We make spraying equipment for small and mid-sized farms and sell through dealers, who also do the repairs. They are asking for a battery-powered, six-rotor crop-spraying drone that one operator can carry in a pickup.

1. Carry 30 L of spray and empty it in one 7.5-minute flight, at 4 L/min, over a swath of at least 7 m. The spray circuit is rated 3.5 bar.
2. Weigh no more than 37 kg with its battery and an empty tank. Draw no more than 10.1 kW in hover with the tank full.
3. Run on the pack our dealers stock: 51.8 V, 28 Ah, 9.5 kg, 230 × 108 mm and 300 mm high without its handle. Its side grooves are 21.6 and 27.6 mm wide. Changing it takes no tools.
4. Stand no higher than 800 mm. Fold by hand, without tools, to within 1,350 × 1,200 mm.
5. Each rotor's mounting takes 220 N of lift.
6. Survive a landing with a full tank at twice its weight, on stubble. A nozzle that catches the crop with 30 N sideways must leave nothing bent.
7. Meet IP57. It lives with crop chemicals and is hosed down daily.
8. A dealer can replace a complete arm within two hours, with hand tools and no soldering.
9. We plan 300 a year, at a works cost of no more than 4,800 dollars without the battery.
10. We are a machining and assembly shop. We cannot cut or lay up carbon fibre. We will pay for injection or die-casting tools only for parts needed at least 600 times a year.

**Design reasoning**

**What has to be lifted**

37 kg and 30 L make 67 kg, so each of six rotors carries 67 × 9.81 / 6 = 110 N in hover. The 220 N in the brief is then a lift reserve of two. I choose a bought direct-drive outrunner of the 9625 size, rated 5.6 N m with an 11 N m peak, and a 950 mm propeller. At 110 N it needs about 4.3 N m at 3,150 rpm (330 rad/s). With motor and controller 85% efficient, that is 6 × 4.3 × 330 / 0.85 = 10.0 kW for the rotors alone, which leaves almost nothing for pumps and electronics. There is no gearbox to seal. The 9620, with a stator 5 mm shorter, would save 0.9 kg over the six, but it is rated 4.5 N m, and as the machine stands the nose rotor needs 5.1 with a full tank.

**Where a 30 L tank can go**

The obvious frame is a central hub with six radial arms, but then the tank must sit above or below it. The tank I need is about 500 mm tall. On top of a frame at 580 mm it would reach 1,080 mm, and below one at 530 mm it would hang 30 mm off the ground. So I open the middle. Two rails, 330 mm apart between centres, join a deck at each end, and three arms leave each deck. The tank drops in from above and hangs by its shoulders on the rails. The battery stands upright behind it. The tallest point is a filler cap, at 767 mm.

The price is balance. The tank sits forward, and I estimate the full machine's centre of mass 34 mm ahead of the middle.

The rotors still form nearly a regular hexagon. The closest pair are 1,009 mm apart, which leaves 59 mm between discs. The nose and tail arms slope down by 2.5°.

**Arms that fold past each other**

All four side arms swing in along the body. If their hinges were equally far out, front and rear arms would collide. The front roots are therefore 175 mm long and the rear ones 95 mm, which puts the front hinges 80 mm further out, and the folded arms lie side by side. Nose and tail fold to the left afterwards.

An over-centre latch would be quicker to work, but it leaves the joint as tight as its last adjustment. I use a union nut instead: an M54 × 1.5 sleeve on the hinge fork, whose 30° cone pulls the arm socket's face against the fork's. The hinge pin then only locates. It costs about nine turns per arm. On the longest arm, 220 N at 645 mm gives 142 N m at the joint. If the sleeve's thinnest ring, 58 mm outside and 54.4 inside, took all of it, the stress would be 33 MPa, which is easy for 6061-T6.

With carbon fibre excluded, the arm tubes and deck plates are phenolic laminate, which we can saw, rout and drill. The tube is 40 mm with a 2 mm wall. Where it leaves the socket, 220 N × 545 mm gives 120 N m, or 55 MPa. Strength is to be tested; stiffness is the greater worry. With a modulus of about 7 GPa the rotor rises some 39 mm at peak lift. That must be measured before the flight controller is tuned.

**Propellers**

Blades are wear parts, and a drone needs twelve, so the cost target favours moulding them. PA6-GF30 is moulded round an aluminium eye. At peak lift a blade pulls about 4.7 kN, which is 24 MPa in its 35 × 5.7 mm neck. With the lift's bending I estimate 54 MPa where the neck meets the root, still to be tested. Each blade swings on a spacer between friction washers loaded by a disc spring, so it stays where it is put when folded.

**Getting spray under the downwash**

One long boom would give the most even spacing, but it would have to fold separately. I hang a short boom with two nozzles from every arm, and it folds with the arm. Twelve 01-size nozzles pass 0.39 L/min each at 3 bar. Flow goes with the root of pressure, so 4 L/min needs (4 / 4.68)² × 3 = 2.2 bar. Two 5 L/min pumps, one for the front three arms and one for the rear, have margin in both flow and pressure.

**What 300 a year allows**

The 600-part rule sorts the pieces. Motor bases, six to a drone, are die-cast. Blades, boom heads, yokes, covers and clips are injection moulded. The canopy earns its tool only because the same moulding serves front and rear. The tank is needed once, so it is rotomoulded HDPE, whose tool is cheap; that asks for rounded corners and an even wall of about 3 mm. The flight controller's case is printed. One-off brackets are 2 mm 5052 sheet, cut and bent.

Extrusions carry much of the rest, and we turn and mill the arm joints ourselves. One section, 20 × 45 mm, makes both rails and bulkheads. Another makes all the lower arm clamps. The landing gear is two bent loops of 22 × 2 mm 6061-T6 tube.

**Current, water and wiring**

The battery feeds the rear power board through 50 mm² leads, and a link inside the left rail feeds the front one. Each board supplies three arms. An arm's two 8 mm² leads pass through the hinge's 23 mm bore and plug in inside the deck. Foam walls, canopy gaskets and grommets close the bays, except for 0.5 mm at each end of the bulkheads. The motors are open, so each motor base has two drain holes and its speed controller is potted. Hoses run outside, in clips under the arms.

**Building and repairing it**

Lower decks, power boards, rails and roots go together first, then the landing gear. Pods and booms are built on the bench and added with the arms. Pumps and wiring follow, then the upper decks, tank, battery cage and canopies, and the propellers last. The battery slides down two guides, 20 and 26 mm wide, that match the pack's grooves, so it enters one way round only. Two quarter-turn latches hold it.

**Check against the brief**

The changes required below before release are not yet in the model: it still has the 7.5 kg of excess mass, the gaps at the bulkheads, and the soldered power plugs with their mates.

- *Capacity, 30 L:* to be confirmed by filling.
- *Flow:* met by calculation, with 2.2 bar at the nozzles. The circuit's 3.5 bar rating and the swath are to be tested.
- *Mass, 37 kg:* missed. I estimate 42.0 kg plus 2.5 kg of wiring and hoses, so 74.5 kg at take-off. Before release at least 7.5 kg must come out. The aluminium roots and arm joints weigh less than that in all, so pods, rails and landing gear must be lightened too, and the strength of each rechecked. Any shortfall is a question for the buyer: is a heavier machine acceptable?
- *Hover power, 10.1 kW:* missed. Power rises with mass to the 1.5, so 10.0 × (74.5 / 67)^1.5 = 11.7 kW. The nose rotor carries about 130 N and needs 4.3 × 130 / 110 = 5.1 N m, within its motor's 5.6; the propeller's torque at 130 N is still to be measured. Lift reserve falls to 6 × 220 / 731 = 1.8. Saving the 7.5 kg brings the rotors back to 10.0 kW, but the two 60 W pumps and some 30 W of lamps and electronics make that 10.15, still over. About 0.3 kg more must therefore come out, and the whole draw is to be measured.
- *Flight time, 7.5 min:* to be tested. As the tank empties the current averages about 164 A, which uses 20.5 of the 28 Ah.
- *Battery:* fits by the sizes given, 230 mm between hangers 234 mm apart and 0.8 mm clear on each side of the guides, and changes without tools. The guides reach 8 mm into the pack's grooves, whose depth is still to be checked. The latches also need slots 13 mm deep in the pack's sides, 230 mm up. If a dealer's pack lacks either, the guides or latches must change.
- *Height:* met, 767 of 800 mm.
- *Folded size:* about 1,330 × 1,160 mm on the layout; to be confirmed with hoses and leads fitted.
- *220 N per mounting:* to be tested. The joint sleeve is lightly stressed; the laminate tube is the main doubt, for stiffness above all.
- *Hard landing:* a front foot takes about 410 N, 118 mm behind the front of the toe's bend, which is 84 MPa in the tube. Sockets and rails need a drop test.
- *Crop snag:* the longer boom stem sees 28 MPa at its bolt hole. The nylon boom parts are to be tested.
- *IP57:* to be tested. It depends on foam seals. As drawn, water would enter at the bulkheads' ends when immersed, so these must be sealed first. Hosing needs a jet test of its own.
- *Crop chemicals:* not shown. Samples of the ASA, polycarbonate, nylon and laminate must be soaked in the usual sprays, and any that crack or swell replaced.
- *Arm change:* missed on soldering. The arm's lead is drawn through the hinge before its power plug is fitted, and the plug I chose has soldered contacts. Before release it must give way, with its mate on the power board, to one with crimped contacts, which pass the hinge on the lead and snap into their housing inside the deck. Its room on the board is still to be checked, and at every arm change the polarity, before the battery is connected. Reaching the plug also means lifting an upper deck held by 22 screws, so two hours is to be tested.
- *Cost:* not costed; the parts list must be priced against the 4,800 dollars before release. The shared extrusions, the common canopy, the moulded blades and the rotomoulded tank serve it.

design.py (build123d, millimetres) builds the pieces and their assembly, and ends with product, the parts list, where each made piece names the folder of its shop programs. Its other words: bodies: what moves as one, the first standing still; joins: how the copies of a body hold; joints: a tree, each at 0 in the pose drawn; stops: copies that meet at the end of a range; couples: gears, screws, belts and cables; followers: pushed along until they touch; order: each copy with the way it comes from, and how far; show: about six seconds of the product at work; carries: the load of its use; yearly: how many are made in a year; spec: the ratings, loads, sizes and flows of such a product; drives: what moves each axis; tools: tool points with their payload; balances: it walks, flies, swims or balances; harnesses: wires and cables with their ends, holds and runs, cut to length. Part 1 of 4:

FILE: design.py
"""Six-rotor crop sprayer with a 30 L tank. The nose points to -y, the left side to +x."""
import math
from collections import namedtuple
from functools import cache

from build123d import *


# Centre frame
DECK_Z, FRAME_H, PLATE_T = 535, 45, 3
ARM_Z, FRAME_TOP, BELLY_Z = DECK_Z + FRAME_H / 2, DECK_Z + FRAME_H, DECK_Z - PLATE_T
SHELF_Z = FRAME_TOP + PLATE_T
RAIL_W, RAIL_X = 20, 165
RAIL_L, RAIL_MITRE, RAIL_END_SCREW, RAIL_SIDE, RAIL_FLANGE = 710, 60, 345, 1.6, 6
RAIL_OUT, BULKHEAD_L = RAIL_X + RAIL_W / 2, 2 * RAIL_X - RAIL_W - 1
DECK_BACK, DECK_WAIST, DECK_NOSE, DECK_NOSE_X = -250, -310, -459, 96
BULKHEAD_Y, BULKHEAD_SCREW_X = DECK_BACK - RAIL_W / 2, 100
POST_X, POST_Y, POST_W, POST_D = 84, -450.5, 12, 25
DECK_WINDOW_Y, DECK_WINDOW = -360, (190, 40)
GROMMET_X, GROMMET_Y, GROMMET_HOLE, LOOM_BORE, LEAD_BORE = 122, -304, 40, 14, 25
BAY_WALL_T, BAY_WALL_L, BAY_WALL_Y, BAY_CORNER, FOAM_GRIP, GASKET_T = 10, 110, -427, (172, -376.5), 0.8, 8
GASKET_WINDOW = [(104, -433), (148, -396), (148, -263)]

# Arms
NOSE_ROTOR_Y, SIDE_ROTOR_X, SIDE_ROTOR_Y, SWEEP = 1005, 880, 512, 8.5
DROOP = {"Centre": 2.5, "Front": 0, "Rear": 0}
FOLD_TO_ROTOR = {"Centre": 510, "Front": 565, "Rear": 645}
BEAM_L = {"Centre": 70, "Front": 175, "Rear": 95}
CLIPS_AT = {"Centre": (-230,), "Front": (-385, -155), "Rear": (-455, -190)}
BEAM_W, BEAM_BORE, BEAM_SCREW_Y, BEAM_SCREWS_X = 50, 38, 19.5, (10, 55)
DOWEL_D, DOWEL_L, DOWEL_PRESS = 6, 10, 0.02  # two in each face of a root take its 3.6 kN of shear at peak lift
INSERT_T, INSERT_IN, ARM_LEAD_D, COAX_WAY = 10, 4, 11, 13
TUBE_D, TUBE_WALL = 40, 2
AERIAL_AT, AERIAL_L = -44, 92
SMA_D, SMA_L, SMA_PITCH = 6.35, 8, 25.4 / 36  # SMA bulkhead, 1/4-36 UNS

# Arm fold
FOLD_ANGLE, PIVOT_Y, PIN_D, BUSH_D, BUSH_L = 95, 18, 6, 8, 8
SPIGOT_D, SPIGOT_L, SPIGOT_PLAY, CABLE_BORE = 52, 30, 0.14, 23  # the play is before anodising
COLLAR_D, COLLAR_T, SHANK_L, SHANK_BORE, FORK_SCREWS_X = 56, 5, 36, 28, (-9, -27)
BEAM_END = -SPIGOT_L - COLLAR_T
PIN_PRESS, SHANK_RELIEF = 0.03, 2
RING_X, RING_CORD, RING_ROOT, RING_GROOVE, RING_BORE = -25.5, 2, 50.9, 3, 54.4  # O-ring 50 x 2, greased and squeezed an eighth
EAR_R, EAR_ROUND, EAR_H, TONGUE_H, RELIEF_Y, RELIEF_R = 6.5, 6, 28, 18, 7.5, 3.2
RELIEF = EAR_R * math.tan(math.radians(FOLD_ANGLE / 2))
SOCKET_D, SOCKET_L, TUBE_SEAT, SOCKET_WEB, SOCKET_SCREW_X, SOCKET_SCREW_HEAD, SET_SCREW_X = 45, 100, 30, 11, 90, 4.5, 56
# The sleeve is a union nut: it screws onto the fork, and its cone draws the socket's joint face against the fork's; both run anodised and greased
LOCK_D, LOCK_PITCH, LOCK_FROM, LOCK_TO, LOCK_RELIEF, LOCK_PLAY = 54, 1.5, RING_X + RING_GROOVE / 2, -11, 3, 0.16  # M54 x 1.5, 6H/6e
CONE_X, CONE_ANGLE, SLEEVE_GAP = 24, 30, 1
SLEEVE_D, SLEEVE_L, FLUTES, FLUTE_R, FLUTE_DEPTH, FLUTE_L = 58, 70, 12, 9, 1.2, 42

# Motor pod, from the rotor's axis and the tube's axis
POD_FROM, POD_TO, POD_W, SPLIT = -55, 45, 60, 0.5
POD_SCREWS = [(x, y) for x in (-42, 24) for y in (-25, 25)]
CAP_WALL, CAP_EAR, CAP_FOOT, CAP_FOOT_W = 3.5, 11, 26, 24
LEAD_HOLE_X, LEAD_HOLE_D = 0, 24
POD_PIN_X, POD_PIN_Z = -25, 4
BASE_Z, BASE_H, BASE_R, BASE_WALL, BASE_TAIL, BASE_BOSS, BASE_PAD, BASE_DRAFT = 23, 23, 45, 2.5, -102, 4, 5, 2
BASE_TOP = BASE_Z + BASE_H
MOTOR_SCREWS = [(x, y) for x in (-12, 12) for y in (-37, 37)]
COVER_SCREWS = [(-76, y) for y in (-28.5, 28.5)]
BASE_DRAINS = [(0, y) for y in (-36, 36)]  # beside the saddle, for water that comes in through the motor
COVER_T, COVER_END, HOOD_X, HOOD_L, HOOD_W, HOOD_H = 2.5, -38, -84, 30, 44, 15
BELL_D, BELL_Z, BELL_TOP, PROP_SEAT = 104, 56, 97, 101
STATOR_D, STATOR_H, STATOR_Z, SLOTS, POLES = 96, 25, 61, 36, 42
CARRIER_T, CARRIER_TUBE, SHAFT_D, BEARINGS_Z = 8, 36, 12, (55, 82)
BEARING_D, BEARING_W = 28, 8  # 6001
LAMP_D, LAMP_L, LAMP_SPIGOT, LAMP_SCREW_X = 48, 24, 12, 39

# Propeller
HUB_W, HUB_T, HUB_BLOCK, HUB_WINDOW, HUB_PLATE_T, HUB_SLOT, BLADE_PIVOT, ROOT_W, ROOT_T = 28, 8, 32, 24, 4, (44, 12), 36, 36, 11
WASHER_T, DISC_D, DISC_T, DISC_FITTED, DISC_FREE = 1.5, 25, 0.7, 1, 1.6  # 580 N on the root, about 0.8 N m of friction
PIVOT_SPACER_L = ROOT_T + 2 * WASHER_T + DISC_FITTED
HUB_H = HUB_T + PIVOT_SPACER_L
HUB_RIB_H = HUB_H - 0.5
HUB_SCREWS = [(x, y) for x in (-7, 7) for y in (-9, 9)]
BLADE_FOLD, PIVOT_SPACER_D = 97, 12
BLADE_NECK_T, ROOT_SEAT_D, ROOT_BLEND = 5.7, 28, 10
GATE_FLAT, GATE_FLAT_DRAFT = 0.3, 0.7
EYE_BORE, EYE_D, EYE_FLANGE_D, EYE_FLANGE_T, EYE_KEYS, EYE_KEY_D = PIVOT_SPACER_D + 0.2, 16, 30, 4, 6, 4
BLADE_ROWS = [  # from the pivot: leading edge, trailing edge, pitch angle, thickness, edge land, camber
    (21, 17.5, -17.5, 0, BLADE_NECK_T, BLADE_NECK_T, 0), (30, 18, -19, 3, 5.8, 5.4, 0), (53, 20, -32, 17, 6.6, 2, 1.8), (86, 23, -42, 18, 6.6, 1.2, 2.6),
    (136, 22, -40, 13.5, 5.8, 1.2, 2.4), (206, 19, -32, 9.5, 5, 1.2, 1.9), (286, 16, -26, 7, 4, 1.2, 1.5),
    (366, 12, -21, 6, 2.8, 1.2, 1.1), (411, 8, -18, 5, 2.2, 1.2, 0.8), (439, 2, -16, 4.5, 1.8, 1.2, 0.5)]

# Spray booms
STEM_D, STEM_WALL, CUP_D, CUP_DEPTH, FLANGE_SCREW, FLANGE_L, FLANGE_W = 22, 1.5, 29, 30, 21, 56, 31
FLANGE_R, HEAD_T, CROSS_BOLT, GUSSET_Y, GUSSET_T, GUSSET_H = 7, 4.5, 18, 7, 3, 26
BOOM_AT = {"Side": 0, "Centre": -114}
STEM_L = {"Side": 185, "Centre": 140}
BRANCHES = {"Side": (-198, 90), "Centre": (-92, 92)}
YOKE_W, YOKE_DEPTH, YOKE_DROP, YOKE_WALL, YOKE_BOSS_D, YOKE_BOSS_H, NOZZLE_STUD = 16, 25, 44, 3, 18, 38, 10
STRAP_X, STRAP_L, CLIP_W, CLIP_WALL, HOSE_D, HOSE_DROP = -12, 32, 6, 2.5, 8, 35
SPLITTER_D, SPLITTER_OFF, SPLITTER_Z = 14, 22, {"Side": 88, "Centre": 74}
NOZZLE_NUT, NOZZLE_BODY, NOZZLE_CAP = 12, 33, 22
NOZZLE_PORT, NOZZLE_ENTRY, NOZZLE_SEAL_T = 10, 8, 2.5  # the stud squeezes a flat seal by a fifth

# Canopy
CANOPY_Z, CANOPY_WALL, CANOPY_DRAFT, CANOPY_NOSE, CANOPY_BACK, CANOPY_SIDE = 532, 2.2, 1, -466, -246.5, 178.2
CANOPY_PLAN = [(102, CANOPY_NOSE), (166, -436), (239, -374), (CANOPY_SIDE, -312), (CANOPY_SIDE, CANOPY_BACK)]
CANOPY_ROOF = [  # y, crown, ridge x and z, valley x and z, height at the wing's tip
    (-476, 618, 84, 613, 92, 611, 574), (-420, 650, 72, 644, 102, 626, 586), (-360, 668, 64, 663, 113, 635, 598),
    (-300, 670, 66, 665, 121, 640, 616), (-240, 656, 78, 652, 124, 640, 630)]
PANEL_W, PANEL_TOP, PANEL_DEPTH = 128, 604, 2.5
CANOPY_SCREW_Y, CANOPY_SCREW_Z = -278, FRAME_TOP - RAIL_FLANGE / 2  # raised to the rail's flange for a full thread

# Tank
TANK_WALL, TANK_EAVE, TANK_SLOPE, TANK_LEDGE = 3, 675, 40, 18
TANK_ROWS = [  # y, half width of the shoulder, top, half width of the sump, bottom
    (-240, 138, 698, 106, 248), (-232, 147, 706, 115, 240), (-218, 161, 720, 126, 237), (-200, 173, 721, 128, 236),
    (-120, 174.6, 724, 129.6, 236), (-96, 175, 739, 130, 234), (20, 173, 737, 128, 236), (42, 160, 726, 120, 240), (50, 150, 714, 110, 248)]
TANK_FRONT, (NECK_Y, TANK_X, _, SUMP_X, TANK_Z) = TANK_ROWS[0][0], TANK_ROWS[5]
NECK_UP, NECK_D, NECK_H, NECK_PITCH, NECK_BORE, FILLER_D, FILLER_H = 50, 80, 28, 6, 66, 108, 26
TANK_PORT, OUTLETS_X, OUTLET_Z, LEVEL_AT = 20, (4, 52), 280, (52, -190)
TANK_STEP_W, TANK_STEP_Y, TANK_STEP_Z = 170, -196, 709
KEEPER_SCREWS_Y, KEEPER_L, KEEPER_T, KEEPER_PLAY = (NECK_Y - 34, NECK_Y + 34), 90, 10, 1
LUG_X, LUG_L, LUG_R, DRAIN_AT = 127, 44, 6, (-40, -78)

# Battery bay
BATTERY_Y, BATTERY_Z, BATTERY_W, BATTERY_D, BATTERY_H, BATTERY_HEAD = 122, 352, 230, 108, 250, 50
SHEET_T, BEND_R = 2, 2.5
CRADLE_W, CRADLE_X, CRADLE_SCREW_Y, CRADLE_LIP, FLOOR_SCREW_Z = 120, 118, 42, 20, 339
GUIDE_W, GUIDE_T, GUIDE_L, GUIDE_Z, GUIDE_SCREW = 20, 10, 200, 462, 70
KEY_GUIDE_W, GUIDE_TAPER, GUIDE_NOSE = 26, 6, 24  # one guide is wider, so that the pack goes in one way round only
LATCH_X, LATCH_REACH, LATCH_T, LATCH_PLAY, GUIDE_PLAY = 137, 32, 3, 1.2, 0.8
LATCH_W, LATCH_TAIL, LATCH_OPEN, DETENT_R, DETENT_HOLE, DETENT_GAP = 20, 27, 90, 18, 2.8, 0.3
PLUNGER_D, PLUNGER_L, PLUNGER_BALL, PLUNGER_STROKE = 6, 14, 3.5, 1
LEAD_D, LEAD_TAB = 24, -22
PLUG_X, PLUG_TILT = -88, 40

# Landing gear
LEG_D, LEG_WALL, LEG_BEND, LEG_SOCKET_H, LEG_FLANGE_T, LEG_SEAT = 22, 2, 55, 46, 7, 8
FRONT_LEG_Y, REAR_LEG_Y, KNEE_Z = -278, 205, 438
LEG_BAR_W, LEG_BAR_T = 25, 10
FOOT_X, FOOT_D, FOOT_L, TOE_Y, HEEL_Y, INSTEP_Y, ARCH_X, ARCH_Y, ARCH_Z = 278, 34, 100, -418, 440, 200, 254, 118, 108
FEET_Y, FOOT_GRIP = (-281, 285), 0.5
LEG_SCREWS_Y = (FRONT_LEG_Y - FLANGE_SCREW, FRONT_LEG_Y + FLANGE_SCREW)
BRACE_D, BRACE_WALL, BRACE_Z, BRACE_START, BRACE_KNEE, TEE_SCREW, TEE_BOSS, TEE_WALL = 16, 1.5, 256, 14, 95, (22, 13), 9, 3

# Equipment
PUMP_X, PUMP_Z, PUMP_WEB_Y, PUMP_SCREW = 98, 440, -278, 22
PAD_T, PAD_SPACER_D, PAD_SPACER_L = 3, 8, 2.5
METER_Z, METER_PORT, METER_SCREW, HOSE_Z, MANIFOLD_Y, MANIFOLD_ARM = 496, 16, 22, 512, -375, 22
FEED_CLIPS_Y, FEED_TAB, HOSE_ENTRY = (-190, 110), -14, 15  # each hose goes HOSE_ENTRY into its fitting, beyond its free length
CAMERA_Z, CAMERA_W, CAMERA_TILT = 476, 96, 20
RADAR_X, RADAR_W, RADAR_REACH, RADAR_SCREW, BRACE_CLIPS_X = -62, 68, 62, 20, (-88, 24)
POWER_BOARD, POWER_BOARD_Y, POWER_HOLES, POWER_STAND = (130, 56, 2.4), -304, (88, 46), 8
FLIGHT_BOARD, FLIGHT_BOARD_Y, FLIGHT_HOLES, FLIGHT_STAND = (96, 56, 1.6), -298, (88, 48), 12
CASE_WALL, CASE_ROOM, RADIO_AT, GNSS_AT = 2, 7, (105, FLIGHT_BOARD_Y), (-52, -394)
GNSS_STAND, GNSS_SCREW = 40, 12

LANDS_X, LAND_PITCH, LAND_HOLE, TERMINAL_D, TERMINAL_H, CABLE_LUG_T = 56, 24, 8, 13, 9, 2
ARM_OUTLETS_X, BUS_AT, PUMP_OUTLETS = ((0, 14.6), (29.2, 55), (-29.2, -14.6)), (20, -5.5), ((26, 19), (26, 5))
MOTOR_AMPS, PHASE_AMPS, BUS_AMPS = 32, 45, 0.55  # in hover at 67 kg, with motor and controller 85% efficient; at the present 74.5 kg the nose takes 41 and 53 A
LINK_AMPS, PACK_AMPS = 3 * MOTOR_AMPS + 3, 6 * MOTOR_AMPS + 3
FLIGHT_PORTS = {  # JST GH sockets: x on the board, nets
    "J1": (3, "V12_FRONT GND M1 M2 M6 PUMP_A PUMP_B GND"), "J2": (-31, "V12_REAR GND M4 M5 M3 NAV_H NAV_L VREAR"),
    "J3": (-44.6, "V12_GNSS NAV_H NAV_L GND"), "J4": (44.6, "V12_RADIO RC_TX RC_RX GND"), "J5": (15.5, "V12_AHEAD CAN_H CAN_L GND"),
    "J6": (25.2, "V12_HEIGHT CAN_H CAN_L GND"), "J7": (35, "V12_METER FLOW_A FLOW_B GND"), "J8": (-11, "LEVEL GND")}
FRONT_BUS, REAR_BUS = "+12V GND PWM_A PWM_B PWM_C PUMP_A PUMP_B GND", "+12V RETURN PWM_A PWM_B PWM_C NAV_H NAV_L VSENSE"
GNSS_PORT = FLIGHT_PORTS["J3"][1]

LEAD_IN = 0.6
PITCH = {2.5: 0.45, 3: 0.5, 4: 0.7, 5: 0.8, 6: 1, SMA_D: SMA_PITCH}
UP, DOWN = (0, 0, 1), (0, 0, -1)
ON = (Align.CENTER, Align.CENTER, Align.MIN)
UNDER = (Align.CENTER, Align.CENTER, Align.MAX)
BOTH = (1, -1)

Drilled = namedtuple("Drilled", "at along d depth thread reamed", defaults=[0, False])


def tapped(at, along, d, depth):
    return Drilled(at, along, d, depth + 3 * PITCH[d], depth)


def drill(holes):
    """Cuts plain and tapped holes in the part being built."""
    cutters = []
    for h in holes:
        mouth = Plane(h.at, z_dir=h.along)
        cutters.append(Solid.make_cylinder((h.d - PITCH[h.d] if h.thread else h.d) / 2, h.depth, mouth))
        if h.thread:
            cutters[-1] += Solid.make_cylinder(h.d / 2, h.thread, mouth)
    add(cutters, mode=Mode.SUBTRACT)


def rod(at, along, d, length, mode=Mode.ADD):
    with Locations(Plane(at, z_dir=along)):
        Cylinder(d / 2, length, align=ON, mode=mode)


def spot(place, x=0, y=0, z=0):
    return tuple(round(v, 3) for v in (place * Pos(x, y, z)).position)


def way(place, x=0, y=0, z=0):
    return tuple(round(v, 6) for v in (place * Pos(x, y, z)).position - place.position)


def mirrored(half):
    return [*half, *((-x, y) for x, y in reversed(half))]


def tan(angle):
    return math.tan(math.radians(angle))


def outline(points, plane=Plane.XY, radius=0):
    with BuildSketch(plane) as sketch:
        turning = sum(a[0] * b[1] - b[0] * a[1] for a, b in zip(points, [*points[1:], points[0]]))
        Polygon(*(points if turning > 0 else points[::-1]), align=None)
        if radius:
            fillet(sketch.vertices(), radius)
    return sketch.sketch


def inset(points, by, radius, plane):
    """An anticlockwise outline with round corners, moved inward."""
    arcs = []
    for a, b, c in zip([points[-1], *points], points, [*points[1:], points[0]]):
        u, v = (Vector(b) - Vector(a)).normalized(), (Vector(c) - Vector(b)).normalized()
        corner = Vector(b) + Vector(-u.Y - v.Y, u.X + v.X) * by / (1 + u.dot(v))
        run = (radius - math.copysign(by, u.cross(v).Z)) * tan(u.get_angle(v) / 2)
        arcs.append(Edge.make_tangent_arc(corner - u * run, u, corner + v * run))
    return plane * Face(Wire([edge for a, b in zip(arcs, [*arcs[1:], arcs[0]]) for edge in (a, Edge.make_line(a @ 1, b @ 0))]))


def folded(line, plane):
    """The section of a bent sheet, from its middle line."""
    with BuildSketch(plane) as sketch:
        with BuildLine():
            FilletPolyline(*line, radius=BEND_R + SHEET_T / 2)
        trace(line_width=SHEET_T)
    return sketch.sketch


# ---- Centre frame

def rail_section():
    with BuildSketch(Plane.YZ) as sketch:
        RectangleRounded(RAIL_W, FRAME_H, 1.5)
        RectangleRounded(RAIL_W - 2 * RAIL_SIDE, FRAME_H - 2 * RAIL_FLANGE, 3, mode=Mode.SUBTRACT)
    return sketch.sketch


def flange_holes(top, bottom, d=4):
    return [tapped((x, 0, s * FRAME_H / 2), (0, 0, -s), d, 12) for s, places in zip(BOTH, (top, bottom)) for x in places]


def rail_holes(side):
    ends, legs = [s * RAIL_END_SCREW for s in BOTH], [s * y for s in BOTH for y in LEG_SCREWS_Y]
    top = [*ends, *legs, *(BATTERY_Y + s * CRADLE_SCREW_Y for s in BOTH)]
    bottom = [*ends, *KEEPER_SCREWS_Y, *FEED_CLIPS_Y * (side > 0)]
    canopy = [tapped((s * CANOPY_SCREW_Y, -side * RAIL_W / 2, CANOPY_SCREW_Z - ARM_Z), (0, side, 0), 3, 7) for s in BOTH]
    return flange_holes(top, bottom) + flange_holes([], legs, 5) + canopy


def side_rail(side):
    """The mitres bring the outer wall up to the root beams, and leave the cable way open inward."""
    with BuildPart() as rail:
        extrude(rail_section(), RAIL_L / 2 + RAIL_W, both=True)
        for s in BOTH:
            split(bisect_by=Plane((s * RAIL_L / 2, 0, 0), z_dir=(s, side * tan(RAIL_MITRE), 0)), keep=Keep.BOTTOM)
        drill(rail_holes(side))
    return rail.part


def make_left_rail():
    return side_rail(1)


def make_right_rail():
    return side_rail(-1)


BULKHEAD_HOLES = flange_holes(*[(-BULKHEAD_SCREW_X, BULKHEAD_SCREW_X)] * 2)


def make_bulkhead():
    with BuildPart() as bulkhead:
        extrude(rail_section(), BULKHEAD_L / 2, both=True)
        drill(BULKHEAD_HOLES)
    return bulkhead.part


POST_HOLES = [*(tapped((0, 0, s * FRAME_H / 2), (0, 0, -s), 4, 9) for s in BOTH), tapped((0, -POST_D / 2, 0), (0, 1, 0), 3, 7)]


def make_deck_post():
    with BuildPart() as post:
        Box(POST_W, POST_D, FRAME_H)
        drill(POST_HOLES)
    return post.part


def beam_section():
    with BuildSketch(Plane.YZ) as sketch:
        RectangleRounded(BEAM_W, FRAME_H, 2)
        Circle(BEAM_BORE / 2, mode=Mode.SUBTRACT)
    return sketch.sketch


def beam_mouth(kind):
    """The outer end of a root beam's bore, which slopes about the beam's middle."""
    return Pos(-BEAM_L[kind] / 2, 0, 0) * Rot(0, DROOP[kind], 0) * Pos(BEAM_L[kind] / 2, 0, 0)


def beam_screws(kind):
    return [(x - BEAM_L[kind], s * BEAM_SCREW_Y) for x in BEAM_SCREWS_X for s in BOTH]


def beam_dowels(kind):
    return [(sum(BEAM_SCREWS_X) / 2 - BEAM_L[kind], s * BEAM_SCREW_Y) for s in BOTH]


def beam_holes(kind):
    holes = [tapped((x, y, s * FRAME_H / 2), (0, 0, -s), 4, 9) for x, y in beam_screws(kind) for s in BOTH]
    holes += [Drilled((x, y, s * FRAME_H / 2), (0, 0, -s), DOWEL_D - DOWEL_PRESS, DOWEL_L, reamed=True) for x, y in beam_dowels(kind) for s in BOTH]
    holes += [Drilled(spot(beam_mouth(kind), x, s * BEAM_W / 2), (0, -s, 0), 4.5, 9) for x in FORK_SCREWS_X for s in BOTH]
    return holes + [tapped((AERIAL_AT, 0, -FRAME_H / 2), UP, SMA_D, 7)] * (kind == "Front")


def root_beam(kind):
    with BuildPart() as beam:
        extrude(beam_section(), -BEAM_L[kind])
        drill(beam_holes(kind))
    return beam.part


def make_centre_root_beam():
    length, mouth = BEAM_L["Centre"], beam_mouth("Centre")
    with BuildPart() as beam:
        Box(2 * length, BEAM_W, FRAME_H)
        split(bisect_by=Plane(spot(mouth), z_dir=way(mouth, -1)))
        rod(spot(mouth), way(mouth, -1), BEAM_BORE, length + 2, Mode.SUBTRACT)
        drill(beam_holes("Centre"))
    return beam.part


def make_front_root_beam():
    return root_beam("Front")


def make_rear_root_beam():
    return root_beam("Rear")


class Arm:
    """The places along one arm: x runs outward. side: the way it folds; hand: 1 turns anticlockwise from above."""

    def __init__(self, number, name, kind, x, y, heading, side, hand, blades):
        self.number, self.name, self.kind, self.side, self.hand = number, name, kind, side, hand
        self.boom_kind = "Centre" if kind == "Centre" else "Side"
        self.root = Location((x, y, ARM_Z), (0, 0, heading)) * Pos(BEAM_END - FOLD_TO_ROTOR[kind], 0, 0)
        self.beam = self.root * beam_mouth(kind)
        self.hinge = self.beam * Pos(-BEAM_END, 0, 0)
        self.fold = self.hinge * Rot(90 - 90 * side, 0, 0)
        self.pod = self.hinge * Pos(FOLD_TO_ROTOR[kind], 0, 0)
        self.spin = blades - heading
        self.rotor = self.pod * Rot(0, 0, self.spin)
        self.hub = self.rotor * Pos(0, 0, PROP_SEAT)
        self.pivots = [self.hub * Rot(0, 0, turn) * Pos(BLADE_PIVOT, 0, 0) for turn in (0, 180)]
        self.clamp = self.pod * Pos(BOOM_AT[self.boom_kind], 0, 0)
        self.head = self.clamp * Pos(0, 0, -CAP_FOOT)
        self.stem = self.head * Pos(0, 0, -HEAD_T)
        self.yoke = self.stem * Location((0, 0, -STEM_L[self.boom_kind]), (0, 0, 90 * (kind == "Centre")))
        self.splitter = self.yoke * Location((0, 0, SPLITTER_Z[self.boom_kind]), (0, 0, -90 if x > 0 else 90))
        self.nozzles = [self.yoke * Location((b, 0, -YOKE_DROP), (0, 0, 180 * (b < 0))) for b in BRANCHES[self.boom_kind]]
        self.clips = [self.pod * Pos(c, 0, 0) for c in CLIPS_AT[kind]]


ARMS = [Arm(1, "nose", "Centre", 0, -NOSE_ROTOR_Y, -90, 1, 1, -1),
        Arm(2, "front left", "Front", SIDE_ROTOR_X, -SIDE_ROTOR_Y, -SWEEP, 1, -1, 89),
        Arm(3, "rear left", "Rear", SIDE_ROTOR_X, SIDE_ROTOR_Y, SWEEP, -1, 1, 92),
        Arm(4, "tail", "Centre", 0, NOSE_ROTOR_Y, 90, -1, -1, 181),
        Arm(5, "rear right", "Rear", -SIDE_ROTOR_X, SIDE_ROTOR_Y, 180 - SWEEP, 1, 1, 263),
        Arm(6, "front right", "Front", -SIDE_ROTOR_X, -SIDE_ROTOR_Y, 180 + SWEEP, -1, -1, 277)]
DECKS = [Rot(0, 0, 0), Rot(0, 0, 180)]


ROOT_SCREWS = [spot(a.root, x, y)[:2] for a in (ARMS[0], ARMS[1], ARMS[5]) for x, y in beam_screws(a.kind)]
ROOT_DOWELS = [spot(a.root, x, y)[:2] for a in (ARMS[0], ARMS[1], ARMS[5]) for x, y in beam_dowels(a.kind)]
DECK_DOWEL_HOLES = [Drilled((x, y, PLATE_T), DOWN, DOWEL_D + 0.03, 2 * PLATE_T, reamed=True) for x, y in ROOT_DOWELS]
CAMERA_SCREWS = ROOT_SCREWS[2:4]
CAMERA_Y = CAMERA_SCREWS[0][1]
LEG_SCREWS = [(s * RAIL_X, y) for s in BOTH for y in LEG_SCREWS_Y]
DECK_LEG_HOLES = [Drilled((x, y, PLATE_T), DOWN, 5.5, 2 * PLATE_T) for x, y in LEG_SCREWS]
BULKHEAD_SCREWS = [(s * BULKHEAD_SCREW_X, BULKHEAD_Y) for s in BOTH]
DECK_SCREWS = [*ROOT_SCREWS, *LEG_SCREWS, *BULKHEAD_SCREWS, *mirrored([(RAIL_X, -RAIL_END_SCREW), (POST_X, POST_Y)])]
POWER_SCREWS = [(i * POWER_HOLES[0] / 2, POWER_BOARD_Y + j * POWER_HOLES[1] / 2) for i in BOTH for j in BOTH]
FLIGHT_SCREWS = [(i * FLIGHT_HOLES[0] / 2, FLIGHT_BOARD_Y + j * FLIGHT_HOLES[1] / 2) for i in BOTH for j in BOTH]
GNSS_SCREWS = [(GNSS_AT[0] + s * GNSS_SCREW, GNSS_AT[1]) for s in BOTH]


def deck_outline():
    ear = [spot(ARMS[1].beam, BEAM_SCREWS_X[1] + x - BEAM_L["Front"], s * (BEAM_W / 2 + 1))[:2] for x, s in ((-20, -1), (9, -1), (9, 1))]
    return outline(mirrored([(DECK_NOSE_X, DECK_NOSE), *ear, (RAIL_OUT - 1, DECK_WAIST), (RAIL_OUT - 1, DECK_BACK)]), radius=6)


def make_lower_deck_plate():
    with BuildPart() as plate:
        extrude(deck_outline(), PLATE_T)
        with Locations(*DECK_SCREWS, (-METER_PORT, MANIFOLD_Y)):
            Hole(4.5 / 2)
        drill(DECK_LEG_HOLES + DECK_DOWEL_HOLES)
        with Locations(*POWER_SCREWS):
            Hole(3.4 / 2)
        with Locations((0, GROMMET_Y)), GridLocations(2 * GROMMET_X, 0, 2, 1):
            Hole(GROMMET_HOLE / 2)
    return plate.part


def make_upper_deck_plate():
    with BuildPart() as plate:
        extrude(deck_outline(), PLATE_T)
        with BuildSketch(), Locations((0, DECK_WINDOW_Y)):
            RectangleRounded(*DECK_WINDOW, 15)
        extrude(amount=PLATE_T, mode=Mode.SUBTRACT)
        with Locations(*DECK_SCREWS):
            Hole(4.5 / 2)
        drill(DECK_DOWEL_HOLES)
        with Locations(*FLIGHT_SCREWS, *GNSS_SCREWS):
            Hole(3.4 / 2)
    return plate.part


def foam_wall(length):
    """Closed-cell foam that shuts the power bay between the deck plates"""
    with BuildPart() as wall:
        Box(length, BAY_WALL_T, FRAME_H + 2 * FOAM_GRIP)
    return wall.part


def make_bay_wall():
    return foam_wall(BAY_WALL_L)


def make_bay_corner():
    return foam_wall(BAY_WALL_T)


def make_canopy_gasket():
    """Stuck on the upper deck; the canopy's drafted wall wedges down over its edge, above the notches"""
    edge = CANOPY_WALL + (SHELF_Z - CANOPY_Z) * tan(CANOPY_DRAFT) - FOAM_GRIP
    with BuildPart() as gasket:
        with BuildSketch():
            add(inset(mirrored(CANOPY_PLAN), edge, 8, Plane.XY))
            add(outline(mirrored([(PANEL_W / 2 - 4, CANOPY_NOSE + edge - PANEL_DEPTH), (PANEL_W / 2, CANOPY_NOSE + edge + 1)])))
            add(outline(mirrored(GASKET_WINDOW), radius=8), mode=Mode.SUBTRACT)
            with Locations(*DECK_SCREWS):
                Circle(4.5, mode=Mode.SUBTRACT)
        extrude(amount=GASKET_T)
    return gasket.part


# ---- Arm fold: x along the arm, 0 where the two halves meet

def on_cone(r):
    return CONE_X + (SPIGOT_D / 2 - r) / tan(CONE_ANGLE), r


SPIGOT_R, SHANK_R = (SPIGOT_D - SPIGOT_PLAY) / 2, BEAM_BORE / 2 - 0.15
FORK_END = BEAM_END - SHANK_L
FORK_OUTSIDE = [(EAR_R, SPIGOT_R), (LOCK_TO + 1, SPIGOT_R), (LOCK_TO, LOCK_D / 2), (-SPIGOT_L, LOCK_D / 2), (-SPIGOT_L, COLLAR_D / 2),
                (BEAM_END, COLLAR_D / 2), (BEAM_END, SHANK_R), (FORK_END + 1, SHANK_R), (FORK_END, SHANK_R - 1)]
FORK_INSIDE = [(FORK_END, SHANK_BORE / 2 + 1), (FORK_END + 1, SHANK_BORE / 2), (-SOCKET_WEB - 4, SHANK_BORE / 2),
               (-SOCKET_WEB, CABLE_BORE / 2), (EAR_R, CABLE_BORE / 2)]
FORK_HOLES = [tapped((BEAM_END + x, s * SHANK_R, 0), (0, -s, 0), 4, 7) for x in FORK_SCREWS_X for s in BOTH]
TUBE_BORE_R = TUBE_D / 2 + 0.08
SOCKET_OUTSIDE = [(SOCKET_L, SOCKET_D / 2 - 0.5), (SOCKET_L - 0.5, SOCKET_D / 2), on_cone(SOCKET_D / 2), on_cone(SPIGOT_R), (-EAR_R, SPIGOT_R)]
SOCKET_INSIDE = [(SOCKET_L, TUBE_BORE_R + 0.5), (SOCKET_L - 0.5, TUBE_BORE_R), (TUBE_SEAT, TUBE_BORE_R), (TUBE_SEAT, TUBE_D / 2 - TUBE_WALL),
                 (SOCKET_WEB + 6, TUBE_D / 2 - TUBE_WALL), (SOCKET_WEB, CABLE_BORE / 2), (-EAR_R, CABLE_BORE / 2)]
SOCKET_HOLES = [tapped((x, s * SOCKET_D / 2, 0), (0, -s, 0), d, 5) for x, d in ((SOCKET_SCREW_X, 2.5), (SET_SCREW_X, 3)) for s in BOTH]


FORK_GAPS = [(-COLLAR_D, -EAR_H / 2), (-TONGUE_H / 2 - 0.1, TONGUE_H / 2 + 0.1), (EAR_H / 2, COLLAR_D)]
SOCKET_GAPS = [(-COLLAR_D, -TONGUE_H / 2), (TONGUE_H / 2, COLLAR_D)]


def knuckle_waste(toward, gaps):
    """What is milled from a spigot's end to leave ears between the gaps; a flat in line with the pin is the fold's stop."""
    with BuildPart() as waste:
        with BuildSketch():
            with Locations((toward * EAR_R, 0)):
                Rectangle(2 * EAR_R, COLLAR_D)
            add(outline(mirrored([(k * RELIEF, PIVOT_Y + k * EAR_R) for k in (1, 2)])))
            with Locations((0, PIVOT_Y)):
                RectangleRounded(2 * EAR_R, 2 * EAR_R, EAR_ROUND, mode=Mode.SUBTRACT)
        extrude(amount=COLLAR_D / 2, both=True)
        for low, high in gaps:
            with BuildSketch(Plane.YZ), Locations((RELIEF_Y + SPIGOT_D / 2, (low + high) / 2)):
                RectangleRounded(SPIGOT_D, high - low, RELIEF_R)
            extrude(amount=RELIEF, both=True)
    return waste.part


def make_hinge_fork():
    with BuildPart() as fork:
        revolve(outline(FORK_OUTSIDE + FORK_INSIDE), Axis.X)
        with BuildSketch():
            with Locations((BEAM_END - SHANK_RELIEF / 2, SHANK_R)):
                Rectangle(SHANK_RELIEF, 1)
            with Locations((RING_X, LOCK_D / 2)):
                Rectangle(RING_GROOVE, LOCK_D - RING_ROOT)
        revolve(axis=Axis.X, mode=Mode.SUBTRACT)
        add(knuckle_waste(1, FORK_GAPS), mode=Mode.SUBTRACT)
        rod((0, PIVOT_Y, -SPIGOT_R), UP, PIN_D - PIN_PRESS, SPIGOT_D, Mode.SUBTRACT)
        drill(FORK_HOLES)
    return fork.part


def make_arm_socket():
    with BuildPart() as socket:
        revolve(outline(SOCKET_OUTSIDE + SOCKET_INSIDE[::-1]), Axis.X)
        add(knuckle_waste(-1, SOCKET_GAPS), mode=Mode.SUBTRACT)
        rod((0, PIVOT_Y, -SPIGOT_R), UP, BUSH_D, SPIGOT_D, Mode.SUBTRACT)
        drill(SOCKET_HOLES)
    return socket.part


SLEEVE_START, SLEEVE_NECK_R = SLEEVE_GAP - SPIGOT_L, SOCKET_D / 2 + 0.2
SLEEVE_END = SLEEVE_START + SLEEVE_L
SLEEVE_TRAVEL = SOCKET_SCREW_X - SOCKET_SCREW_HEAD / 2 - SLEEVE_END  # the screws' heads keep the loose sleeve on its socket
SLEEVE_OUTSIDE = [(SLEEVE_END, SLEEVE_D / 2 - 4), (SLEEVE_END - 8, SLEEVE_D / 2), (SLEEVE_START + 0.5, SLEEVE_D / 2), (SLEEVE_START, SLEEVE_D / 2 - 0.5)]
SLEEVE_MOUTH = [(SLEEVE_START, RING_BORE / 2 + 0.5), (SLEEVE_START + 1.2, RING_BORE / 2), (LOCK_FROM + 0.3, RING_BORE / 2), (LOCK_FROM + 0.5, LOCK_D / 2)]
SLEEVE_RELIEF = [(LOCK_TO, LOCK_D / 2), (LOCK_TO, RING_BORE / 2), (LOCK_TO + LOCK_RELIEF, RING_BORE / 2)]
SLEEVE_SEAT = [(LOCK_TO + LOCK_RELIEF, SPIGOT_D / 2), on_cone(SPIGOT_D / 2), on_cone(SLEEVE_NECK_R), (SLEEVE_END, SLEEVE_NECK_R)]


def make_lock_sleeve():
    with BuildPart() as sleeve:
        revolve(outline(SLEEVE_OUTSIDE + SLEEVE_MOUTH + SLEEVE_RELIEF + SLEEVE_SEAT), Axis.X)
        with BuildSketch(Plane.YZ.offset(SLEEVE_END)), PolarLocations(SLEEVE_D / 2 - FLUTE_DEPTH + FLUTE_R, FLUTES, 180 / FLUTES):
            Circle(FLUTE_R)
        extrude(amount=-FLUTE_L, mode=Mode.SUBTRACT)
    return sleeve.part


def tube_holes(kind):
    """For the screws that pin the tube in its socket and the pod on the tube, for the lamp's screw, and for the leads."""
    pod = FOLD_TO_ROTOR[kind]
    pins = ((SOCKET_SCREW_X, 0, 2.8), (SET_SCREW_X, 0, 3.2), (pod + POD_PIN_X, POD_PIN_Z, 3.2))
    return [*(Drilled((x, s * TUBE_D / 2, z), (0, -s, 0), d, 5) for x, z, d in pins for s in BOTH),
            Drilled((pod + LAMP_SCREW_X, 0, -TUBE_D / 2), UP, 3.4, 5), Drilled((pod + LEAD_HOLE_X, 0, TUBE_D / 2), DOWN, LEAD_HOLE_D, 16)]


def arm_tube(kind):
    with BuildPart() as tube:
        with BuildSketch(Plane.YZ.offset(TUBE_SEAT)):
            Circle(TUBE_D / 2)
            Circle(TUBE_D / 2 - TUBE_WALL, mode=Mode.SUBTRACT)
        extrude(amount=FOLD_TO_ROTOR[kind] + POD_TO - TUBE_SEAT)
        drill(tube_holes(kind))
    return tube.part


def make_centre_arm_tube():
    return arm_tube("Centre")


def make_front_arm_tube():
    return arm_tube("Front")


def make_rear_arm_tube():
    return arm_tube("Rear")


# ---- Motor pod

def saddle_section():
    with BuildSketch(Plane.YZ) as sketch:
        with Locations((0, (BASE_Z + SPLIT) / 2)):
            RectangleRounded(POD_W, BASE_Z - SPLIT, 1)
        Circle(TUBE_D / 2, mode=Mode.SUBTRACT)
    return sketch.sketch


def cap_section():
    with BuildSketch(Plane.YZ) as sketch:
        Circle(TUBE_D / 2 + CAP_WALL)
        RectangleRounded(POD_W, 2 * (CAP_EAR + SPLIT), 1)
        RectangleRounded(CAP_FOOT_W, 2 * CAP_FOOT, 1)
        Circle(TUBE_D / 2, mode=Mode.SUBTRACT)
        with Locations((0, POD_W / 2 - SPLIT)):
            Rectangle(2 * POD_W, POD_W, mode=Mode.SUBTRACT)
    return sketch.sketch


STRAP_SCREWS = [(STRAP_X, y) for _, y in POD_SCREWS[:2]]
BOOM_HOLES = [tapped((s * FLANGE_SCREW, 0, -CAP_FOOT), UP, 4, 8) for s in BOTH]
SADDLE_HOLES = [*(tapped((x, y, z), along, 4, 10.5) for z, along in ((BASE_Z, DOWN), (SPLIT, UP)) for x, y in POD_SCREWS),
                *(tapped((POD_PIN_X, s * POD_W / 2, POD_PIN_Z), (0, -s, 0), 3, 13) for s in BOTH), Drilled((LEAD_HOLE_X, 0, BASE_Z), DOWN, LEAD_HOLE_D, 16)]
POD_CAP_HOLES = [*(Drilled((x, y, -SPLIT), DOWN, 4.5, CAP_EAR + 2) for x, y in POD_SCREWS), Drilled((LAMP_SCREW_X, 0, -CAP_FOOT), UP, 3.4, 8),
                 *(h._replace(at=(h.at[0] + BOOM_AT["Side"], *h.at[1:])) for h in BOOM_HOLES)]
BOOM_CAP_HOLES = [*(tapped((x, y, -SPLIT), DOWN, 4, CAP_EAR + 2) for x, y in STRAP_SCREWS), *BOOM_HOLES]
STRAP_HOLES = [Drilled((x, y, -SPLIT), DOWN, 4.5, CAP_EAR + 2) for x, y in STRAP_SCREWS]


def clamp_half(section, start, end, holes):
    with BuildPart() as half:
        extrude(Pos(start, 0, 0) * section, end - start)
        drill(holes)
    return half.part


def make_pod_saddle():
    return clamp_half(saddle_section(), POD_FROM, POD_TO, SADDLE_HOLES)


def make_pod_cap():
    return clamp_half(cap_section(), POD_FROM, POD_TO, POD_CAP_HOLES)


def make_boom_cap():
    return clamp_half(cap_section(), -FLANGE_L / 2, FLANGE_L / 2, BOOM_CAP_HOLES)


def make_boom_strap():
    return clamp_half(cap_section(), STRAP_X - STRAP_L / 2, STRAP_X + STRAP_L / 2, STRAP_HOLES)


def base_outline(by=0):
    """The rim of the motor base: round under the motor, with a tail for the speed controller."""
    lean = math.radians(9)
    x, y = -BASE_R * math.sin(lean), BASE_R * math.cos(lean)
    with BuildSketch(Plane.XY.offset(BASE_TOP)) as sketch:
        with BuildLine():
            ThreePointArc((x, -y), (BASE_R, 0), (x, y))
            tail = y - (x - BASE_TAIL) * math.tan(lean)
            FilletPolyline((x, y), (BASE_TAIL, tail), (BASE_TAIL, -tail), (x, -y), radius=10)
        make_face()
        if by:
            offset(amount=-by)
    return sketch.sketch


BASE_HOLES = [*(Drilled((x, y, BASE_Z), UP, 4.5, BASE_PAD + 2) for x, y in POD_SCREWS + BASE_DRAINS),
              *(Drilled((x, y, BASE_Z), UP, 4.5, BASE_H + 2) for x, y in MOTOR_SCREWS),
              *(tapped((x, y, BASE_TOP), DOWN, 3, 8) for x, y in COVER_SCREWS), Drilled((LEAD_HOLE_X, 0, BASE_Z), UP, LEAD_HOLE_D, 11)]


def motor_base_casting():
    with BuildPart() as base:
        extrude(base_outline(), -BASE_H, taper=BASE_DRAFT)
        fillet(base.edges().group_by(Axis.Z)[0], 1.5)
        with BuildPart(mode=Mode.SUBTRACT) as room:
            extrude(base_outline(BASE_WALL), BASE_WALL - BASE_H, taper=BASE_DRAFT)
            with BuildSketch(Plane.XY.offset(BASE_TOP)):
                with Locations(*((x, y + math.copysign(3, y)) for x, y in MOTOR_SCREWS + COVER_SCREWS)):
                    SlotCenterToCenter(6, 2 * BASE_BOSS, rotation=90)
            extrude(amount=-BASE_H, taper=-BASE_DRAFT, mode=Mode.SUBTRACT)
            with Locations(Plane.XY.offset(BASE_Z)), Locations(*POD_SCREWS):
                Cone(BASE_BOSS + 1, BASE_BOSS, BASE_PAD, align=ON, mode=Mode.SUBTRACT)
            fillet(room.edges().group_by(Axis.Z)[0], 0.8)
    return base.part


def make_motor_base():
    with BuildPart() as base:
        add(motor_base_casting())
        drill(BASE_HOLES)
    return base.part


def hood(by):
    with BuildPart() as solid:
        with BuildSketch(Plane.XY.offset(BASE_TOP)), Locations((HOOD_X, 0)):
            RectangleRounded(HOOD_L - 2 * by, HOOD_W - 2 * by, 8 - by)
        extrude(amount=HOOD_H - by, taper=3)
        fillet(solid.edges().group_by(Axis.Z)[-1], 4 - by)
    return solid.part


def make_controller_cover():
    with BuildPart() as cover:
        extrude(base_outline(), COVER_T)
        rod((0, 0, BASE_TOP), UP, BELL_D + 1, COVER_T, Mode.SUBTRACT)
        split(bisect_by=Plane.YZ.offset(COVER_END), keep=Keep.BOTTOM)
        add(hood(0))
        add(hood(COVER_T), mode=Mode.SUBTRACT)
        for x, y in COVER_SCREWS:
            rod((x, y, BASE_TOP), UP, 3.4, COVER_T, Mode.SUBTRACT)
    return cover.part


# ---- Propeller

HUB_HOLES = [tapped((s * BLADE_PIVOT, 0, HUB_T), DOWN, 6, HUB_T + 2) for s in BOTH]
EYE = Rot(0, 90, 0)
EYE_HOLES = [Drilled(spot(Rot(360 * k / EYE_KEYS, 0, 0), EYE_FLANGE_T / 2, (EYE_D + EYE_FLANGE_D) / 4), (-1, 0, 0), EYE_KEY_D, EYE_FLANGE_T + 2) for k in range(EYE_KEYS)]


def make_propeller_hub():
    with BuildPart() as hub:
        with BuildSketch():
            SlotCenterToCenter(2 * BLADE_PIVOT, HUB_W)
        extrude(amount=HUB_T)
        # Two ribs stop the folded blades
        with GridLocations((HUB_BLOCK + HUB_WINDOW) / 2, 0, 2, 1):
            Box((HUB_BLOCK - HUB_WINDOW) / 2, HUB_W, HUB_RIB_H, align=ON)
        Hole((SHAFT_D + 0.1) / 2)
        with Locations(*HUB_SCREWS):
            Hole(4.2 / 2)
        drill(HUB_HOLES)
    return hub.part


def make_hub_plate():
    with BuildPart() as plate:
        with BuildSketch():
            SlotCenterToCenter(2 * BLADE_PIVOT, HUB_W)
            SlotOverall(*HUB_SLOT, mode=Mode.SUBTRACT)
            with GridLocations(2 * BLADE_PIVOT, 0, 2, 1):
                Circle(6.3 / 2, mode=Mode.SUBTRACT)
        extrude(amount=HUB_PLATE_T)
    return plate.part


def mean_line(row, t, hand):
    """A point of a blade section's middle line; t runs from 0 at the leading edge to 1 at the trailing edge."""
    x, lead, trail, angle, _, _, camber = row
    y = lead + (trail - lead) * t
    return Vector(x, hand * y, (y - (lead + trail) / 4) * tan(angle) + 4 * camber * t * (1 - t))


def blade_section(row, hand):
    thick, land = row[4:6]
    stations = (0, 0.04, 0.12, 0.3, 0.5, 0.75, 1)
    with BuildLine() as section:
        skins = [[mean_line(row, t, hand) + Vector(0, 0, s * (land + (thick - land) * 2.6 * math.sqrt(t) * (1 - t)) / 2) for t in stations] for s in BOTH]
        for skin in skins:
            add(Edge.make_spline(skin, parameters=[math.sqrt(t) for t in stations]))
        for end in (0, -1):
            Line(skins[0][end], skins[1][end])
    return Face(section.wire())


def eye_blank():
    with BuildPart() as eye:
        Cylinder(EYE_D / 2, ROOT_T, rotation=(0, 90, 0))
        Cylinder(EYE_FLANGE_D / 2, EYE_FLANGE_T, rotation=(0, 90, 0))
        fillet(eye.edges(Select.NEW).filter_by(GeomType.CIRCLE), 0.4)
        drill(EYE_HOLES)
    return eye.part


def make_blade_eye():
    """Moulded into the root. It rides on the pivot spacer, and hands the pull to the nylon by its barrel, flange and keys at 14 MPa"""
    with BuildPart() as eye:
        add(eye_blank())
        rod((-ROOT_T / 2, 0, 0), (1, 0, 0), EYE_BORE, ROOT_T, Mode.SUBTRACT)
    return eye.part


def blade_root():
    """Beyond the washers' seats, both faces run out into the neck in an arc."""
    (length, lead, trail), step = BLADE_ROWS[0][:3], (ROOT_T - BLADE_NECK_T) / 2
    toe = ROOT_SEAT_D / 2 + math.sqrt(step * (2 * ROOT_BLEND - step))
    with BuildPart() as root:
        Box(length, lead - trail, ROOT_T, align=(Align.MIN, Align.CENTER, Align.CENTER))
        with Locations(Rot(0, 0, 180), Rot(0, 180, 0)):
            Cone(ROOT_W / 2, ROOT_W / 2 - 0.15, ROOT_T / 2, align=ON)
        with BuildSketch(Plane.XZ), Locations((toe + ROOT_W / 2, 0)), GridLocations(0, BLADE_NECK_T + 2 * ROOT_BLEND, 1, 2):
            SlotCenterToCenter(ROOT_W, 2 * ROOT_BLEND)
        revolve(mode=Mode.SUBTRACT)
        # The gate is cut off flush with a flat on the round end
        for s in BOTH:
            split(bisect_by=Plane((GATE_FLAT - ROOT_W / 2, 0, 0), z_dir=(1, 0, s * tan(GATE_FLAT_DRAFT))))
    return root.part


def blade_shape(hand):
    """Nylon and eye together, as they leave the mould."""
    with BuildPart() as wing:
        add(blade_root())
        loft([blade_section(row, hand) for row in BLADE_ROWS])
        Hole(EYE_BORE / 2)
    return wing.part


def blade(hand):
    with BuildPart() as wing:
        add(blade_shape(hand))
        add(EYE * eye_blank(), mode=Mode.SUBTRACT)
    return wing.part


def make_propeller_blade_ccw():
    return blade(1)


def make_propeller_blade_cw():
    return blade(-1)


# ---- Spray boom

def cross_hole(z, d):
    return Drilled((0, -d / 2, z), (0, 1, 0), 4.2, d + 2)


HEAD_HOLES = [cross_hole(-HEAD_T - CROSS_BOLT, CUP_D + 1)]
YOKE_HOLES = [cross_hole(CROSS_BOLT, CUP_D + 1)]
CUP_SEAT_R = STEM_D / 2 + 0.12
CUP_MOUTH_R = CUP_SEAT_R + CUP_DEPTH * tan(0.7)


def boom_gusset():
    with BuildPart() as gusset:
        with BuildSketch():
            Rectangle(FLANGE_L - 2, GUSSET_T)
        with BuildSketch(Plane.XY.offset(-GUSSET_H)):
            Rectangle(STEM_D - 2, GUSSET_T - 1)
        loft()
    return gusset.part


def boom_head_moulding():
    with BuildPart() as head:
        with BuildSketch():
            RectangleRounded(FLANGE_L, FLANGE_W, FLANGE_R)
        extrude(amount=-HEAD_T, taper=2)
        with Locations((0, 0, -HEAD_T)):
            Cone(CUP_D / 2 - 0.2, CUP_D / 2 + 0.3, CUP_DEPTH, align=UNDER)
            with GridLocations(0, 2 * GUSSET_Y, 1, 2):
                add(boom_gusset())
            Cone(CUP_MOUTH_R, CUP_SEAT_R, CUP_DEPTH, align=UNDER, mode=Mode.SUBTRACT)
        with GridLocations(2 * FLANGE_SCREW, 0, 2, 1):
            Cone(2.3, 2.2, HEAD_T, align=UNDER, mode=Mode.SUBTRACT)
    return head.part


def make_boom_head():
    with BuildPart() as head:
        add(boom_head_moulding())
        drill(HEAD_HOLES)
    return head.part


def stem_holes(kind):
    low = cross_hole(CROSS_BOLT - STEM_L[kind], STEM_D)
    if kind == "Centre":
        low = low._replace(at=(-STEM_D / 2, 0, low.at[2]), along=(1, 0, 0))
    return [cross_hole(-CROSS_BOLT, STEM_D), low]


def boom_stem(kind):
    with BuildPart() as stem:
        Cylinder(STEM_D / 2, STEM_L[kind], align=UNDER)
        Hole(STEM_D / 2 - STEM_WALL)
        drill(stem_holes(kind))
    return stem.part


def make_side_boom_stem():
    return boom_stem("Side")


def make_centre_boom_stem():
    return boom_stem("Centre")

def yoke_line(kind, down, past=0):
    """The ridge of the yoke's branches, lowered by so much."""
    left, right = BRANCHES[kind]
    flat, crown = YOKE_BOSS_D / 2 + 2, CUP_D / 2 + 3
    return [(x, z - down) for x, z in ((left - past, -YOKE_DROP), (left + flat, -YOKE_DROP), (-crown, 0), (crown, 0), (right - flat, -YOKE_DROP), (right + past, -YOKE_DROP))]


YOKE_RIM = -YOKE_DROP - YOKE_DEPTH


def yoke_hollows(kind, grow=0):
    """The channels under the branches and the hollow under the cup."""
    with BuildPart() as hollows:
        for x in BRANCHES[kind]:
            near, far = CUP_D / 2 + 1.5, abs(x) - NOZZLE_STUD / 2 - YOKE_WALL
            with BuildSketch(Plane.XY.offset(YOKE_RIM - 1 - grow)), Locations((math.copysign(near + far, x) / 2, 0)):
                RectangleRounded(far - near + 2 * grow, YOKE_W - 2 * (YOKE_WALL - grow), 2.5 + grow)
            extrude(amount=-YOKE_RIM, taper=1)
        extrude(outline(yoke_line(kind, 1 + YOKE_WALL - grow) + yoke_line(kind, 2 * YOKE_DEPTH)[::-1], Plane.XZ), YOKE_W, both=True, mode=Mode.INTERSECT)
        with Locations((0, 0, -YOKE_DEPTH - 1)):
            Cone(CUP_D / 2 + 0.7 - YOKE_WALL + grow, CUP_D / 2 - YOKE_WALL + grow, YOKE_DEPTH + 1 - YOKE_WALL + grow, align=ON)
    return hollows.part


def yoke_moulding(kind):
    with BuildPart() as yoke:
        extrude(outline(yoke_line(kind, 1) + yoke_line(kind, YOKE_DEPTH)[::-1], Plane.XZ), YOKE_W, both=True)
        extrude(outline(mirrored([(YOKE_W / 2, YOKE_RIM - 1), (YOKE_W / 2 + YOKE_RIM * tan(1), 0)]), Plane.YZ), 300, both=True, mode=Mode.INTERSECT)
        with Locations((0, 0, -YOKE_DEPTH)):
            Cone(CUP_D / 2 + 0.7, CUP_D / 2 - 0.2, YOKE_DEPTH + CUP_DEPTH, align=ON)
        Cone(CUP_SEAT_R, CUP_MOUTH_R, CUP_DEPTH, align=ON, mode=Mode.SUBTRACT)
        with Locations(*((x, 0, YOKE_RIM) for x in BRANCHES[kind])):
            Cone(YOKE_BOSS_D / 2, YOKE_BOSS_D / 2 - 0.5, YOKE_DEPTH, align=ON)
            Cone(YOKE_BOSS_D / 2 - 1.4, YOKE_BOSS_D / 2 - 1.1, YOKE_BOSS_H - YOKE_DEPTH, align=UNDER)
            Cone(NOZZLE_STUD / 2 + 0.1, NOZZLE_STUD / 2 + 0.4, YOKE_DEPTH, align=ON, mode=Mode.SUBTRACT)
            Cone(NOZZLE_STUD / 2 + 0.3, NOZZLE_STUD / 2 + 0.1, YOKE_BOSS_H - YOKE_DEPTH, align=UNDER, mode=Mode.SUBTRACT)
        add(yoke_hollows(kind), mode=Mode.SUBTRACT)
    return yoke.part


def spray_yoke(kind):
    with BuildPart() as yoke:
        add(yoke_moulding(kind))
        drill(YOKE_HOLES)
    return yoke.part


def make_side_yoke():
    return spray_yoke("Side")


def make_centre_yoke():
    return spray_yoke("Centre")


def ring_clip(big, small, apart, slit=0):
    with BuildPart() as clip:
        with BuildSketch():
            Rectangle(apart, 4, align=(Align.MIN, Align.CENTER))
            for x, d in ((0, big), (apart, small)):
                with Locations((x, 0)):
                    Circle(d / 2 + CLIP_WALL)
                    Circle(d / 2, mode=Mode.SUBTRACT)
            if slit:
                with Locations((apart + small / 2, 0)):
                    Rectangle(small, slit, mode=Mode.SUBTRACT)
        extrude(amount=CLIP_W / 2, both=True)
    return clip.part


def make_hose_clip():
    return ring_clip(TUBE_D + 0.2, HOSE_D - 0.2, HOSE_DROP)


def make_splitter_clip():
    return ring_clip(STEM_D + 0.2, SPLITTER_D + 0.1, SPLITTER_OFF, slit=3)


# ---- Canopy

def roof_section(row, drop):
    y, crown, ridge_x, ridge_z, valley_x, valley_z, tip_z = row
    reach = CANOPY_PLAN[2][0] + 5
    side = [(ridge_x, ridge_z - drop), (valley_x, valley_z - drop), (reach, tip_z - drop), (reach, CANOPY_Z - 20)]
    with BuildSketch(Plane.XZ.offset(-y)) as sketch:
        with BuildLine():
            Polyline(*mirrored(side))
            ThreePointArc((-ridge_x, ridge_z - drop), (0, crown - drop), side[0])
        make_face()
    return sketch.sketch


@cache
def canopy_body(by):
    """The canopy as a solid, so far inside its outer face."""
    with BuildPart() as body:
        extrude(inset(mirrored(CANOPY_PLAN), by, 8, Plane.XY.offset(CANOPY_Z)), 150, taper=CANOPY_DRAFT)
        loft([roof_section(row, 1.08 * by) for row in CANOPY_ROOF], mode=Mode.INTERSECT)
        roof = body.faces().filter_by(lambda face: face.normal_at().Z > 0.5)
        fillet(roof.edges(), 5.5 - by)
        # The nose panel stands proud, so that it draws from the mould
        with BuildSketch(Plane.XZ.offset(-1 - CANOPY_NOSE - by)), Locations((0, CANOPY_Z)):
            RectangleRounded(PANEL_W - by, 2 * (PANEL_TOP - CANOPY_Z) - by, 14)
        panel = extrude(amount=PANEL_DEPTH + 1, taper=45, mode=Mode.PRIVATE)
        add(panel.rotate(Axis((0, CANOPY_NOSE, CANOPY_Z), (1, 0, 0)), -CANOPY_DRAFT))
        split(bisect_by=Plane.XY.offset(CANOPY_Z))
    return body.part


def canopy_face(at_rim, z):
    return math.copysign(abs(at_rim) - (z - CANOPY_Z) * tan(CANOPY_DRAFT) + 0.05, at_rim)


CANOPY_HOLES = [*(Drilled((s * POST_X, canopy_face(CANOPY_NOSE, ARM_Z), ARM_Z), (0, 1, 0), 3.4, 5) for s in BOTH),
                *(Drilled((canopy_face(s * CANOPY_SIDE, CANOPY_SCREW_Z), CANOPY_SCREW_Y, CANOPY_SCREW_Z), (-s, 0, 0), 3.4, 5) for s in BOTH)]


def notch(width, top, radius):
    """An opening for an arm or a rail, flared downward, about the frame's middle height."""
    return outline(mirrored([(width / 2 + 6, top - 120), (width / 2, top)]), Plane.YZ, radius)


def canopy_notches():
    with BuildPart() as notches:
        extrude(ARMS[0].root * notch(SLEEVE_D + 1, SLEEVE_D / 2 + 0.5, 28), 20, both=True)
        for arm in (ARMS[1], ARMS[5]):
            extrude(arm.beam * notch(SLEEVE_D, FRAME_H / 2 + 7, 3), -BEAM_L["Front"])
        for s in BOTH:
            extrude(Location((s * (RAIL_X + 3), CANOPY_BACK, ARM_Z), (0, 0, 90)) * notch(RAIL_W + 8, FRAME_H / 2 + 4, 2), 12, both=True)
    return notches.part


def canopy_moulding():
    with BuildPart() as canopy:
        add(canopy_body(0))
        add(canopy_body(CANOPY_WALL), mode=Mode.SUBTRACT)
        add(canopy_notches(), mode=Mode.SUBTRACT)
    return canopy.part


def make_canopy():
    with BuildPart() as canopy:
        add(canopy_moulding())
        drill(CANOPY_HOLES)
    return canopy.part


# ---- Tank

NECKS = [Location((s * TANK_X, NECK_Y, TANK_EAVE), (0, s * TANK_SLOPE, 0)) * Pos(-s * NECK_UP, 0, NECK_H) for s in BOTH]
LEVEL_Z = TANK_ROWS[3][4]
FLOOR_RISE = math.degrees(math.atan2(TANK_ROWS[6][4] - TANK_Z, TANK_ROWS[6][0] - NECK_Y))
TANK_PORTS = [*(Location((x, TANK_FRONT, OUTLET_Z), (90, 0, 0)) for x in OUTLETS_X), Location((*LEVEL_AT, LEVEL_Z), (180, 0, 0)),
              Location((*DRAIN_AT, TANK_Z + (DRAIN_AT[1] - NECK_Y) * tan(FLOOR_RISE)), (180 + FLOOR_RISE, 0, 0))]
TANK_HOLES = [Drilled(spot(p, z=1), way(p, z=-1), TANK_PORT, 12) for p in TANK_PORTS]
NECK_HOLES = [Drilled(spot(p), way(p, z=-1), NECK_BORE, 5) for p in NECKS]


def tank_section(row, by, along, across):
    y, wide, top, sump, bottom = row
    eave = TANK_EAVE - 0.02 * abs(y - NECK_Y) + 0.3 * (TANK_X - wide)
    waist, flare = sump - TANK_LEDGE, 8 * (across < 1)
    ledge, shoulder = DECK_Z - KEEPER_T - KEEPER_PLAY - flare, FRAME_TOP + flare
    half = [(sump - 14, bottom), (sump, bottom + 14), (sump, ledge), (waist, ledge), (waist, BELLY_Z + 18 + flare / 2), (wide - 26, shoulder),
            (wide, shoulder), (wide, eave), (wide - (top - eave) / tan(TANK_SLOPE), top)]
    return inset(mirrored(half), by * across, 7, Plane.XZ.offset(-y - by * along))
